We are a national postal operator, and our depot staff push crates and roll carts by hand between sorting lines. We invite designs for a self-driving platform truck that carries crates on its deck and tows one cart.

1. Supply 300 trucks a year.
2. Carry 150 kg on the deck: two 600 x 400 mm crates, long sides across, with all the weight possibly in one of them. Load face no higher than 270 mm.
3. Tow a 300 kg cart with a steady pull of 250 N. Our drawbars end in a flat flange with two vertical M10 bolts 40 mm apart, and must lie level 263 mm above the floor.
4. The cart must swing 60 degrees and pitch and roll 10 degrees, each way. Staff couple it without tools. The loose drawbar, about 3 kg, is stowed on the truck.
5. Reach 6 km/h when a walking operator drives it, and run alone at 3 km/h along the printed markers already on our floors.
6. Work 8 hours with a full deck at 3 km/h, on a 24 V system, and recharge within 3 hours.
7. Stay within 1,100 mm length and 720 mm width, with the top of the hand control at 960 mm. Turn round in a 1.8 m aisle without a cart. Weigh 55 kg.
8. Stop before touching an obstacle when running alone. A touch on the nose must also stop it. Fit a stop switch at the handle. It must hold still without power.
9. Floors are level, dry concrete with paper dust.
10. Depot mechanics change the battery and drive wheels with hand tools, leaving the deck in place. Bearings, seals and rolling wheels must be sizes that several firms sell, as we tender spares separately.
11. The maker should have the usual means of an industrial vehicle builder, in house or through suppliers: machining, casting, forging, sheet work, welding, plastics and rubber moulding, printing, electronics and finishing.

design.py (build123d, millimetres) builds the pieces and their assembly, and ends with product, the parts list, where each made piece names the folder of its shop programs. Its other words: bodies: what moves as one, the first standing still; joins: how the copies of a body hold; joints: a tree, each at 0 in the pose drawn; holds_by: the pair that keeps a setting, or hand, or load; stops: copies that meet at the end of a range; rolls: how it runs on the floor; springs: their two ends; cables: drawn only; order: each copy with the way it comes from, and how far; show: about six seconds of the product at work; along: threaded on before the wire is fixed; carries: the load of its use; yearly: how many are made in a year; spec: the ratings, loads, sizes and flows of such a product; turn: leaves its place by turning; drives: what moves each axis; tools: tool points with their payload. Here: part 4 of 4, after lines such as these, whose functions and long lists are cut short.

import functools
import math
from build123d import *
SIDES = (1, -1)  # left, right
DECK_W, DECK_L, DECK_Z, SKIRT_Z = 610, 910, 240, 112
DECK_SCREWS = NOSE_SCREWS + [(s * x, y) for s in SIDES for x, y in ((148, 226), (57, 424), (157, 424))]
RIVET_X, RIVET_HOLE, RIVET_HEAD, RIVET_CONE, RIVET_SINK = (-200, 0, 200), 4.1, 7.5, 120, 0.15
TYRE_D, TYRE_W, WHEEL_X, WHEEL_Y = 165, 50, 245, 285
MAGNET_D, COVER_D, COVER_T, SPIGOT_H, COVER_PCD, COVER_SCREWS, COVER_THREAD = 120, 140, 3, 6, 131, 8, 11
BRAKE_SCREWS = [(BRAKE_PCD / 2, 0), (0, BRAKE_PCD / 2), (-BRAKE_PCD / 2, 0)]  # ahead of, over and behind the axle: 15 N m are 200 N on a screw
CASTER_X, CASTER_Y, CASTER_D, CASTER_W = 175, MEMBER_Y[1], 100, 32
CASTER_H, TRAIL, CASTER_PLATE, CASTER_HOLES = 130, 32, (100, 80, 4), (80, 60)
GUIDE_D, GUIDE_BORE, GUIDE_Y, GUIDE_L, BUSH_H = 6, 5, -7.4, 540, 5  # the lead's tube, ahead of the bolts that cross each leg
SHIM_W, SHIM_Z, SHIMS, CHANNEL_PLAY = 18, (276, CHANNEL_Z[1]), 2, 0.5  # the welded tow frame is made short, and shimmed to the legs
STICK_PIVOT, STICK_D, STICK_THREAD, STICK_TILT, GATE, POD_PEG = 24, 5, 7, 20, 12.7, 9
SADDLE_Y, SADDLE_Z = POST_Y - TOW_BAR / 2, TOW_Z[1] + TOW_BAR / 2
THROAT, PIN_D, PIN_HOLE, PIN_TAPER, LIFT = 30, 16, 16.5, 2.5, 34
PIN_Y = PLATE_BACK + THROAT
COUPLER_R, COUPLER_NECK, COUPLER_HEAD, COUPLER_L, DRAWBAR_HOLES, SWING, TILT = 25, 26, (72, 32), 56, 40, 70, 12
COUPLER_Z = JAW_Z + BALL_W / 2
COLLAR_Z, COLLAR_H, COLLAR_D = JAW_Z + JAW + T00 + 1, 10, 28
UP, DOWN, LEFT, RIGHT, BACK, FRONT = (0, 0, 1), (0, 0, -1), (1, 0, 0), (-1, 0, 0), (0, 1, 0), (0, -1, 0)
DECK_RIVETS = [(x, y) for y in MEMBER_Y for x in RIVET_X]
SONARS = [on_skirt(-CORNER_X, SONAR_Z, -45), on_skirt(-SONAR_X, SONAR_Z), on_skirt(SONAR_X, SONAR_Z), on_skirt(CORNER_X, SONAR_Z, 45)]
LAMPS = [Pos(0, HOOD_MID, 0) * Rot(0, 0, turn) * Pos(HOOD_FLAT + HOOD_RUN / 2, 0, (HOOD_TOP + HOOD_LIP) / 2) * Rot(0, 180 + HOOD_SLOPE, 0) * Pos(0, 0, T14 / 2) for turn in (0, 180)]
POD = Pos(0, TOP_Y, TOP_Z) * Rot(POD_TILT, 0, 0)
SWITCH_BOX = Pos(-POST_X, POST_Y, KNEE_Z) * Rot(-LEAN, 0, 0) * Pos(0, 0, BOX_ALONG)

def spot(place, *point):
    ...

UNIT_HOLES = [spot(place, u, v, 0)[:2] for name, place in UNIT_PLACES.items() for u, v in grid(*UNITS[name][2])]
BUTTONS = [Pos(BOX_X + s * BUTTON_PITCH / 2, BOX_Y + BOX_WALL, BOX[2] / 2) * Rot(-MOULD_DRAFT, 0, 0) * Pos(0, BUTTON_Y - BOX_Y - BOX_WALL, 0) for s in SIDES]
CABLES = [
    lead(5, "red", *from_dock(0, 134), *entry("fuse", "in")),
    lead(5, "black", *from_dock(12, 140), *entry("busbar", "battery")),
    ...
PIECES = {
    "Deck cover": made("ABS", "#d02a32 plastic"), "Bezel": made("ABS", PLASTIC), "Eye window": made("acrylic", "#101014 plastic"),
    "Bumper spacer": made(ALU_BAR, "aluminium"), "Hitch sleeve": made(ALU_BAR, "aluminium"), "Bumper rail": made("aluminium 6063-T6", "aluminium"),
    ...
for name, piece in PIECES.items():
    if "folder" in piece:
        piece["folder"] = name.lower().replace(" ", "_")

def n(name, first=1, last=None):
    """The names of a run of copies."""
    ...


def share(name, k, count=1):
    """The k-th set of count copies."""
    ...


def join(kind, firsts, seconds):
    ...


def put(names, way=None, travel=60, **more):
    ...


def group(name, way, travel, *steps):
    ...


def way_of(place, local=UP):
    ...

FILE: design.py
def drive_steps(k):
    out, into, tag = (SIDES[k], 0, 0), (-SIDES[k], 0, 0), ("left ", "right ")[k]
    bearing = lambda j: n("Bearing inner ring", 2 * k + j) + n("Bearing outer ring", 2 * k + j)
    return group(
        tag + "drive", DOWN, 200,
        put(share("Rim", k)), put(share("Tyre", k), in_place="poured"),  # moulded where it sits
        put(share("Magnet ring", k), into),
        *group(tag + "inner cover", into, 40, put(share("Inner cover", k)), put(bearing(1), out, 20), put(share("Shaft seal", k), into, 20), put(share("Encoder ring", k), out, 20), put(n("Cover ring", 2 * k + 1), out, 20)),
        put(share("Hub screw", 2 * k, COVER_SCREWS), into, 20),
        # the axle runs in the inner bearing before the stator reaches the magnets
        *group(tag + "stator", out, 180, put(share("Axle", k)), put(share("Stator carrier", k), out, 50), put(share("Stator", k), into, 170), put(share("Encoder head", k), into, 130),
               put(share("Lead seal", k), in_place="poured"), put(share("Bearing spring", k), out, 20)),
        *group(tag + "outer cover", out, 40, put(share("Outer cover", k)), put(bearing(2), into, 20), put(n("Cover ring", 2 * k + 2), into, 20)),
        put(share("Hub screw", 2 * k + 1, COVER_SCREWS), out, 20),
        put(share("Seal track", k), into, 90), put(share("Brake body", k) + share("Brake disc", k), into, 90),
        *group(tag + "block", into, 60, put(share("Axle block", k)), put(share("Drive dowel", k, 2), UP, 15)), put(share("Brake screw", k, len(BRAKE_SCREWS)), into, 65),
        put(share("Axle cap", k), DOWN, 20), put(share("Drive bracket", k), UP, 20), put(share("Axle bolt", k, 4), DOWN, 75), put(share("Axle nut", k, 4), UP, 20))


def tray_steps(k, *fittings):
    return group(("left", "right")[k] + " tray", DOWN, 100, put([TRAYS[k]]), put(share("Tray nut", k, 4), UP, 10), *fittings,
                 put(share("Grommet", 2 * k, 2), FRONT, 10), put(share("Grommet", 2 * k + 1, 2), BACK, 10))


def both(name, count=1, out=1, travel=50):
    """The left and the right copies, each from its own side."""
    return [put(share(name, k, count), (s * out, 0, 0), travel) for k, s in enumerate(SIDES)]


BOX_OUT, BOX_IN, BOX_UP = way_of(SWITCH_BOX, BACK), way_of(SWITCH_BOX, FRONT), way_of(SWITCH_BOX * BUTTONS[0])
POD_UP, POD_DOWN = way_of(POD, UP), way_of(POD, DOWN)
DRIVE_UNITS = ["Servo driver-1", "Contactor-1", "Main fuse-1", "Logic fuse-1", "Busbar-1", "Safety controller-1"]
TRAYS = ["Electronics tray-1", "Drive tray-1"]
# Screws and studs that go into tapped metal have medium thread locker; all loose nuts but the antenna's have a nylon insert.
# Bolts across hollow tube are tightened to 8 N m (M8), 4 (M6) and 2 (M5), and no further.
# The tow frame is loose on the legs until the handle stands in its sockets; then it is shimmed and bolted.
# Each lead is plugged in from below as its unit goes on; the belly pans go on last.
ORDER = [
    put(n("Side rail")), put(n("Cross member", 1, 6), UP), put(n("Side rail", 2), RIGHT), put(n("Corner plate", 1, 2), DOWN), put(n("Handle socket", 1, 2), DOWN, 100),
    put(n("Caster bracket", 1, 2), DOWN), put(n("Sensor bar"), FRONT), put(n("Bumper tab", 1, 2), DOWN),
    put(n("Rail plug", 1, 2), BACK, 20), put(n("Rail plug", 3, 4), FRONT, 20), put(n("Glide strip", 1, 2), DOWN), put(n("Pan nut", 1, 16), DOWN, 15), put(n("Drive dowel", 5, 8), DOWN, 15),
    put(n("Cable holder", 1, 2), DOWN, 20), put(n("Cable holder", 3), FRONT, 20), put(n("Foot plug", 1, 2), DOWN, 20),
    put(n("Camera", 1, 2), path=[[0, 10, 0], [0, 0, -25], [0, 25, 0], [0, 0, -90]]), put(n("Eye screw", 1, 4), BACK, 28),
    *[put(share("Caster plate", k) + share("Caster fork", k) + share("Caster wheel", k), DOWN, 30) for k in (0, 1)], put(n("Caster bolt", 1, 8), DOWN, 25), put(n("Caster nut", 1, 8), UP, 20),
    *group("deck plate", UP, 40, put(n("Deck plate")), put(n("Deck nut", 1, len(DECK_SCREWS)), DOWN, 10)), put(n("Deck rivet", 1, len(DECK_RIVETS)), UP, 15),
    *group("battery tray", DOWN, 130, put(n("Battery tray")), put(n("Dock stud", 1, 2), BACK, 15), put(n("Battery dock"), FRONT, 15), put(n("Dock nut", 1, 2), FRONT, 10),
           put(n("Cable holder", 4, 5), LEFT, 30), put(n("Cable holder", 6, 9), RIGHT, 30), put(n("Cable holder", 10), FRONT, 30)),
    put(n("Bay screw", 1, 8), DOWN, 20),
    *drive_steps(0), *drive_steps(1), put(n("Bracket washer", 1, 8), DOWN, 10), put(n("Bracket bolt", 1, 8), DOWN, 20),
    *group("hood", DOWN, 80,
           put(n("Camera hood")), *[put(share("Lamp nut", k, 2), way_of(LAMPS[k], DOWN), 10) for k in (0, 1)], put(n("Lamp nut", 5, 8), UP, 10),
           *[put(share(name, k, count), way_of(LAMPS[k]), 30) for k in (0, 1) for name, count in (("Lamp board", 1), ("Lamp screw", 2))],
           put(n("Camera", 3), UP, 30), put(n("Camera screw", 1, 2), DOWN, 30), put(n("Hood end", 1, 2) + n("Lens baffle"), DOWN, 30),
           put(n("Lamp window"), DOWN, 20), put(n("Window screw", 1, 4), DOWN, 20)),
    *both("Hood screw", 2, -1, 20),
    *tray_steps(0, put(n("Board post", 1, 8), UP, 15), put(n("Computer"), DOWN, 30), put(n("Unit screw", 1, 4), UP, 20), put(["Power board-1", "Control board-1"], DOWN, 30), put(n("Board screw", 1, 8), DOWN, 20)),
    *tray_steps(1, put(DRIVE_UNITS, DOWN, 30), put(n("Unit screw", 5, len(UNIT_HOLES)), UP, 20)), put(n("Tray screw", 1, 8), DOWN, 20),
    put(n("Deck cover"), UP, 140), put(n("Deck screw", 1, 10), UP, 20),
    *[step for k, side in enumerate(("left", "right")) for step in group(
        side + " eye", FRONT, 30, put(share("Bezel", k)), put(share("Bezel insert", k, 2), BACK, 10), put(share("Eye window", k), FRONT, 20))],
    put(n("Bezel screw", 1, 4), path=[[0, 36, 0], [0, 0, -110]]),
    *[put(share("Sonar", k), way_of(place), 40) for k, place in enumerate(SONARS)],
    *both("Bumper spacer"), put(n("Bumper spacer", 3, 6), FRONT), put(n("Bumper rail", 1, 2), FRONT, 260), *both("Bumper screw", 1, -1, 25), put(n("Bumper screw", 3, 6), BACK, 45),
    put(n("Safety edge"), FRONT, 260), put(["Edge cap-1", "Edge outlet-1"], BACK, 25),
    *group("handle", UP, 110,
           put(n("Handle hoop")), put(n("Grip", 1, 2), along="Handle hoop-1"), put(n("Light strip", 1, 2), in_place="wound"), put(n("Lead bush"), POD_UP, 10),
           *[step for k, side in enumerate(("left", "right")) for step in group(side + " guide", DOWN, GUIDE_L + 10, put(share("Leg bush", k)), put(share("Lead guide", k), UP, 20))],
           *group("pod top", POD_UP, 50,
                  put(n("Pod top")), put(n("Pod insert", 1, 4), POD_DOWN, 10), put(n("Light ring", 1, 2), POD_UP, 40),
                  *group("handle board", POD_DOWN, 60, put(n("Handle board")), put(["Joystick body-1", "Joystick gimbal-1", "Joystick lever-1"], POD_UP, 20)),
                  put(n("Handle board screw", 1, 2), POD_DOWN, 30), *group("knob", POD_UP, 30, put(n("Knob")), put(n("Knob insert"), POD_DOWN, 12))),
           *group("pod bottom", POD_DOWN, 50, put(n("Pod bottom")), put(n("Light ring", 3, 4), POD_DOWN, 40)), put(n("Pod screw", 1, 4), POD_DOWN, 40),
           *group("switch box", BOX_OUT, 30,
                  put(n("Switch box")), put(["Stop switch-1", "Start switch-1"], BOX_UP, 40), put(n("Box base"), BOX_IN, 20), put(n("Box screw", 1, 4), BOX_IN, 20), put(n("Clamp insert", 1, 2), BOX_IN, 10)),
           put(n("Box clamp"), BOX_IN, 30), put(n("Clamp screw", 1, 2), BOX_IN, 20),
           *group("panel", FRONT, 40, put(n("Handle panel")), *both("Panel nut", 2, -1, 10)), *both("Panel screw", 2),
           *group("crossbar", BACK, 60,
                  put(n("Crossbar")), *both("Tube plug"), put(n("Clip strap", 1, 2), UP, 70), put(n("Strap rivet", 1, 2), BACK, 20),
                  put(n("Clip hook", 1, 2), DOWN, 20), put(n("Clip screw", 1, 4), UP), put(n("Clip nut", 1, 4), DOWN, 15)),
           put(n("U-bolt", 1, 2), FRONT, 70), put(n("U-bolt nut", 1, 4), BACK, 20),
           *group("tow frame", DOWN, 220, put(n("Tow channel")), put(n("Tow bar", 1, 2), RIGHT, 20), put(n("Tow channel", 2), RIGHT, 20)),
           put(n("Strap"), in_place="tied")),
    *both("Handle bolt", 1, -1, 46), *both("Handle nut", 1, 1, 14), put(n("Socket screw", 1, 2), FRONT, 10),
    *[put([shim], UP, 85) for shim in n("Tow shim", 1, 2 * SHIMS)], *both("Tow bolt", 2), *both("Tow nut", 2, -1, 20),
    *group("switch panel", BACK, 90, put(n("Switch panel")), put(n("Door nut", 3, 4), FRONT, 10), put(n("Main switch"), FRONT, 60), put(n("Charge socket"), FRONT, 60), put(n("Rear unit screw", 1, 4), BACK, 20)),
    *group("speaker panel", BACK, 90, put(n("Speaker panel")), put(n("Door nut", 1, 2), FRONT, 10), put(n("Speaker"), FRONT, 60), put(n("Rear unit screw", 5, 6), BACK, 20), put(n("Antenna"), BACK, 20), put(n("Antenna nut"), FRONT, 20)),
    put(n("Rear panel screw", 1, 4), DOWN, 20),
    *group("saddle", FRONT, 90, put(n("Hitch saddle")), put(n("Hitch stud", 1, 4), FRONT, 50)), put(n("Hitch sleeve", 1, 4), BACK, 45),
    *group("hitch plate", BACK, 60, put(n("Hitch plate")), *[put([piece], BACK, 20) for piece in ("Hitch lug-1", "Hitch seat-1", "Hitch lug-2")], put(n("Hitch dowel", 1, 2), FRONT, 20)), put(n("Hitch nut", 1, 4), BACK, 20),
    *group("coupler", BACK, 80, put(n("Coupler")), put(n("Coupler race") + n("Coupler ball"), UP, 25)),
    *group("latch", LEFT, 90, put(n("Latch collar")), put(n("Latch spring"), UP, 80)), put(n("Hitch pin"), UP, 120), put(n("Collar screw"), LEFT, 20),
    *group("pack", BACK, 660, put(n("Battery handle")), put(n("Pack lock nut", 1, 2), UP, 10), put(n("Battery"), FRONT, 20), put(n("Pack screw", 1, 2), BACK, 20)),
    *group("door", BACK, 40, put(n("Battery door")), put(n("Battery pad"), FRONT, 20)), put(n("Door screw", 1, 4), BACK, 20), put(n("Pack lock screw", 1, 2), DOWN, 15),
    put(n("Belly pan", 1, 2), DOWN, 95), put(n("Pan screw", 1, 8), DOWN, 20)]

JOINS = [
    # MIG fillet welds; the lower hitch lug is welded first, along both faces of its root
    *join("weld", n("Side rail", 1, 2), n("Cross member", 1, 6)), *join("weld", n("Corner plate", 1, 2), n("Side rail", 1, 2)),
    *[j for plate in n("Corner plate", 1, 2) for j in join("weld", [plate], n("Cross member", 5, 6))], *join("weld", n("Handle socket", 1, 2), n("Corner plate", 1, 2)),
    *[j for bracket in n("Caster bracket", 1, 2) for j in join("weld", [bracket], n("Cross member", 1, 2) + n("Sensor bar"))],
    *join("weld", n("Sensor bar"), n("Cross member")), *join("weld", n("Bumper tab", 1, 2), n("Side rail", 1, 2)),
    *[j for bar in n("Tow bar", 1, 2) for j in join("weld", [bar], n("Tow channel", 1, 2))], *join("weld", n("Hitch lug", 1, 2) + n("Hitch seat"), n("Hitch plate")),
    # hub motors
    *[j for kind, a, b in (("press", "Stator carrier", "Axle"), ("glue", "Stator", "Stator carrier"), ("glue", "Encoder head", "Stator"), ("overmould", "Tyre", "Rim"), ("glue", "Magnet ring", "Rim"),
                           ("press", "Shaft seal", "Inner cover"), ("glue", "Encoder ring", "Inner cover")) for j in join(kind, n(a, 1, 2), n(b, 1, 2))],
    *join("glue", n("Seal track", 1, 2) + n("Lead seal", 1, 2), n("Axle", 1, 2) * 2),
    *join("press", n("Drive dowel", 1, 8), sorted(n("Axle block", 1, 2) * 2) + sorted(n("Corner plate", 1, 2) * 2)),
    *join("press", n("Bearing outer ring", 1, 4), ["Inner cover-1", "Outer cover-1", "Inner cover-2", "Outer cover-2"]),
    # pressed-in nuts, posts, bushes and plugs
    *[j for names, host in ((n("Deck nut", 1, len(DECK_SCREWS)), "Deck plate"), (n("Dock stud", 1, 2), "Battery tray"), (n("Door nut", 1, 2), "Speaker panel"), (n("Door nut", 3, 4), "Switch panel"),
                            (n("Tray nut", 1, 4), "Electronics tray"), (n("Tray nut", 5, 8), "Drive tray"),
                            (n("Board post", 1, 8), "Electronics tray"), (n("Lamp nut", 1, 8), "Camera hood"), (n("Panel nut", 1, 4), "Handle panel"), (n("Hitch stud", 1, 4), "Hitch saddle"),
                            (n("Pack lock nut", 1, 2), "Battery handle"), (n("Hitch dowel", 1, 2), "Hitch plate"), (n("Coupler race"), "Coupler"), (n("Tube plug", 1, 2), "Crossbar"),
                            (n("Lead bush"), "Handle hoop")) for j in join("press", names, n(host))],
    *join("press", n("Rail plug", 1, 4), n("Side rail", 1, 2) * 2),
    # the knurled brass inserts are melted in, not pressed cold
    *join("press", n("Pod insert", 1, 4), n("Pod top")), *join("press", n("Clamp insert", 1, 2), n("Box base")), *join("press", n("Knob insert"), n("Knob")),
    *join("press", n("Bezel insert", 1, 4), sorted(n("Bezel", 1, 2) * 2)),
    # blind rivets and rivet nuts are upset behind the tube's wall by pulling, not peened
    *join("stake", n("Deck rivet", 1, len(DECK_RIVETS)), [m for m in n("Cross member", 1, 6) for _ in RIVET_X]),
    *join("stake", n("Pan nut", 1, 16), n("Cross member", 3, 4) * 4 + n("Cross member", 3, 6) * 2), *join("stake", n("Strap rivet", 1, 2), n("Crossbar")),
    # snapped, bonded, soldered and tied
    *join("snap", n("Sonar", 1, 4), n("Deck cover")), *join("snap", n("Grommet", 1, 8), [tray for tray in TRAYS for _ in range(4)]), *join("snap", ["Stop switch-1", "Start switch-1"], n("Switch box")),
    *join("glue", n("Eye window", 1, 2), n("Bezel", 1, 2)), *join("glue", n("Safety edge"), n("Bumper rail", 1, 2) + ["Edge cap-1", "Edge outlet-1"]),
    *join("glue", n("Grip", 1, 2) + n("Light strip", 1, 2), n("Handle hoop")),
    *join("glue", n("Glide strip", 1, 2) + n("Battery pad"), n("Cross member", 3, 4) + n("Battery door")), *join("glue", n("Light ring", 1, 2), n("Pod top")), *join("glue", n("Light ring", 3, 4), n("Pod bottom")),
    *join("glue", n("Cable holder", 1, 2), n("Cross member", 2)), *join("glue", n("Cable holder", 3), n("Cross member", 5)), *join("glue", n("Cable holder", 4, 10), n("Battery tray")),
    *join("glue", n("Foot plug", 1, 2), n("Corner plate", 1, 2)), *join("glue", n("Hood end", 1, 2) + n("Lens baffle"), n("Camera hood")),
    *join("glue", n("Lead guide", 1, 2), n("Leg bush", 1, 2)), *join("glue", n("Leg bush", 1, 2), n("Handle hoop")),
    *join("solder", n("Joystick body"), n("Handle board")), *join("tie", n("Strap"), n("Switch box"))]


def wheel_body(k):
    singles = ("Rim", "Tyre", "Magnet ring", "Outer cover", "Inner cover", "Shaft seal", "Encoder ring", "Brake disc")
    return [c for name in singles for c in share(name, k)] + share("Cover ring", k, 2) + share("Bearing outer ring", k, 2) + share("Hub screw", k, 2 * COVER_SCREWS)


NAMED_SIDES = list(enumerate(zip(SIDES, ("left", "right"))))
product = {
    "name": "Self-driving platform truck that tows carts",
    "yearly": 300,
    "pieces": PIECES,
    "bodies": {
        "frame": n("Side rail", 1, 2),
        **{f"{side} wheel": wheel_body(k) for k, (s, side) in NAMED_SIDES},
        **{f"{side} fork": share("Caster fork", k) for k, (s, side) in NAMED_SIDES},
        **{f"{side} caster wheel": share("Caster wheel", k) for k, (s, side) in NAMED_SIDES},
        "coupler": ["Coupler-1", "Coupler race-1"],
        "latch": ["Hitch pin-1", "Latch collar-1", "Collar screw-1"],
        "gimbal": ["Joystick gimbal-1"],
        "stick": ["Joystick lever-1", "Knob-1", "Knob insert-1"]},
    "joins": JOINS,
    "joints": [
        *[{"name": f"{side} drive", "type": "hinge", "on": "frame", "moves": f"{side} wheel", "at": [s * WHEEL_X, WHEEL_Y, TYRE_D / 2], "axis": LEFT} for k, (s, side) in NAMED_SIDES],
        *[{"name": f"{side} swivel", "type": "hinge", "on": "frame", "moves": f"{side} fork", "at": [s * CASTER_X, CASTER_Y, CASTER_H - 12], "axis": UP} for k, (s, side) in NAMED_SIDES],
        *[{"name": f"{side} caster", "type": "hinge", "on": f"{side} fork", "moves": f"{side} caster wheel", "at": [s * CASTER_X, CASTER_Y + TRAIL, CASTER_D / 2], "axis": LEFT} for k, (s, side) in NAMED_SIDES],
        # the eye hangs free on the pin: the cart's drawbar holds it level, and without a cart it sinks onto the lower lug
        {"name": "hitch", "type": "ball", "on": "frame", "moves": "coupler", "at": [0, PIN_Y, COUPLER_Z], "axis": UP,
         "range": {"turn": [-SWING, SWING], "tilt": [-TILT, TILT], "lean": [-TILT, TILT]}, "holds_by": "load"},
        {"name": "latch", "type": "slide", "on": "frame", "moves": "latch", "at": [0, PIN_Y, COLLAR_Z], "axis": UP, "range": [0, LIFT]},
        {"name": "throttle", "type": "hinge", "on": "frame", "moves": "gimbal", "at": spot(POD, 0, 0, STICK_PIVOT), "axis": LEFT, "range": [-STICK_TILT, STICK_TILT], "holds_by": ["Joystick body-1", "Joystick gimbal-1"]},
        {"name": "steer", "type": "hinge", "on": "gimbal", "moves": "stick", "at": spot(POD, 0, 0, STICK_PIVOT), "axis": way_of(POD, BACK), "range": [-STICK_TILT, STICK_TILT], "holds_by": ["Joystick gimbal-1", "Joystick lever-1"]}],
    "stops": [
        *[{"joint": "hitch.turn", "at": s * SWING, "between": ["Coupler-1", "Hitch seat-1"]} for s in SIDES],
        *[{"joint": "hitch.lean", "at": s * TILT, "between": ["Coupler-1", "Hitch lug-1"]} for s in SIDES],
        {"joint": "latch", "at": 0, "between": ["Hitch pin-1", "Hitch saddle-1"]}, {"joint": "latch", "at": LIFT, "between": ["Latch collar-1", "Hitch saddle-1"]},
        *[{"joint": joint, "at": s * STICK_TILT, "between": ["Joystick lever-1", "Pod top-1"]} for joint in ("throttle", "steer") for s in SIDES]],
    "springs": [{"copy": "Latch spring-1", "from": ["frame", [0, PIN_Y, SADDLE_Z]], "to": ["latch", [0, PIN_Y, COLLAR_Z + COLLAR_H]]}],
    # 1160 degrees a second is 6 km/h; with 12 N m each, the two tyres pull 290 N; the driver holds the peak to 15 N m, which keeps the nose down
    "drives": [{"joint": f"{side} drive", "by": share("Stator", k) + share("Magnet ring", k), "rated": 12, "peak": 15, "speed": 1160, "brake": True} for k, (s, side) in NAMED_SIDES],
    "rolls": {"along": FRONT, "wheels": [w for k, (s, side) in NAMED_SIDES for w in ([f"{side} drive", *share("Tyre", k)], [f"{side} caster", *share("Caster wheel", k)])]},
    "tools": [{"on": "Deck cover-1", "at": [0, 0, DECK_Z], "payload_kg": 150}],
    "carries": [{"on": ["Deck cover-1"], "newtons": 1470}],
    "cables": CABLES,
    "order": ORDER,
    "show": [
        {"move": {"latch": LIFT}, "seconds": 0.5}, {"move": {"latch": 0}, "seconds": 0.4}, {"light": True, "move": {"throttle": 18}, "seconds": 0.4},
        {"move": {"roll": 700}, "seconds": 2},
        {"move": {"roll": 900, "hitch.turn": 45, "left swivel": 35, "right swivel": 25, "steer": 12}, "seconds": 1.2},
        {"move": {"roll": 1100, "hitch.turn": -45, "left swivel": -25, "right swivel": -35, "steer": -12}, "seconds": 1.2},
        {"move": {"roll": 1250, "hitch.turn": 0, "left swivel": 0, "right swivel": 0, "steer": 0, "throttle": 0}, "seconds": 0.9}],
    "spec": {"grams": 55000, "size": [None, None, 960], "volts": 24, "run_hours": 8,
             "loads": [{"on": "Coupler-1", "newtons": 250, "way": BACK, "at": [0, PIN_Y + COUPLER_L, COUPLER_Z]}]}}
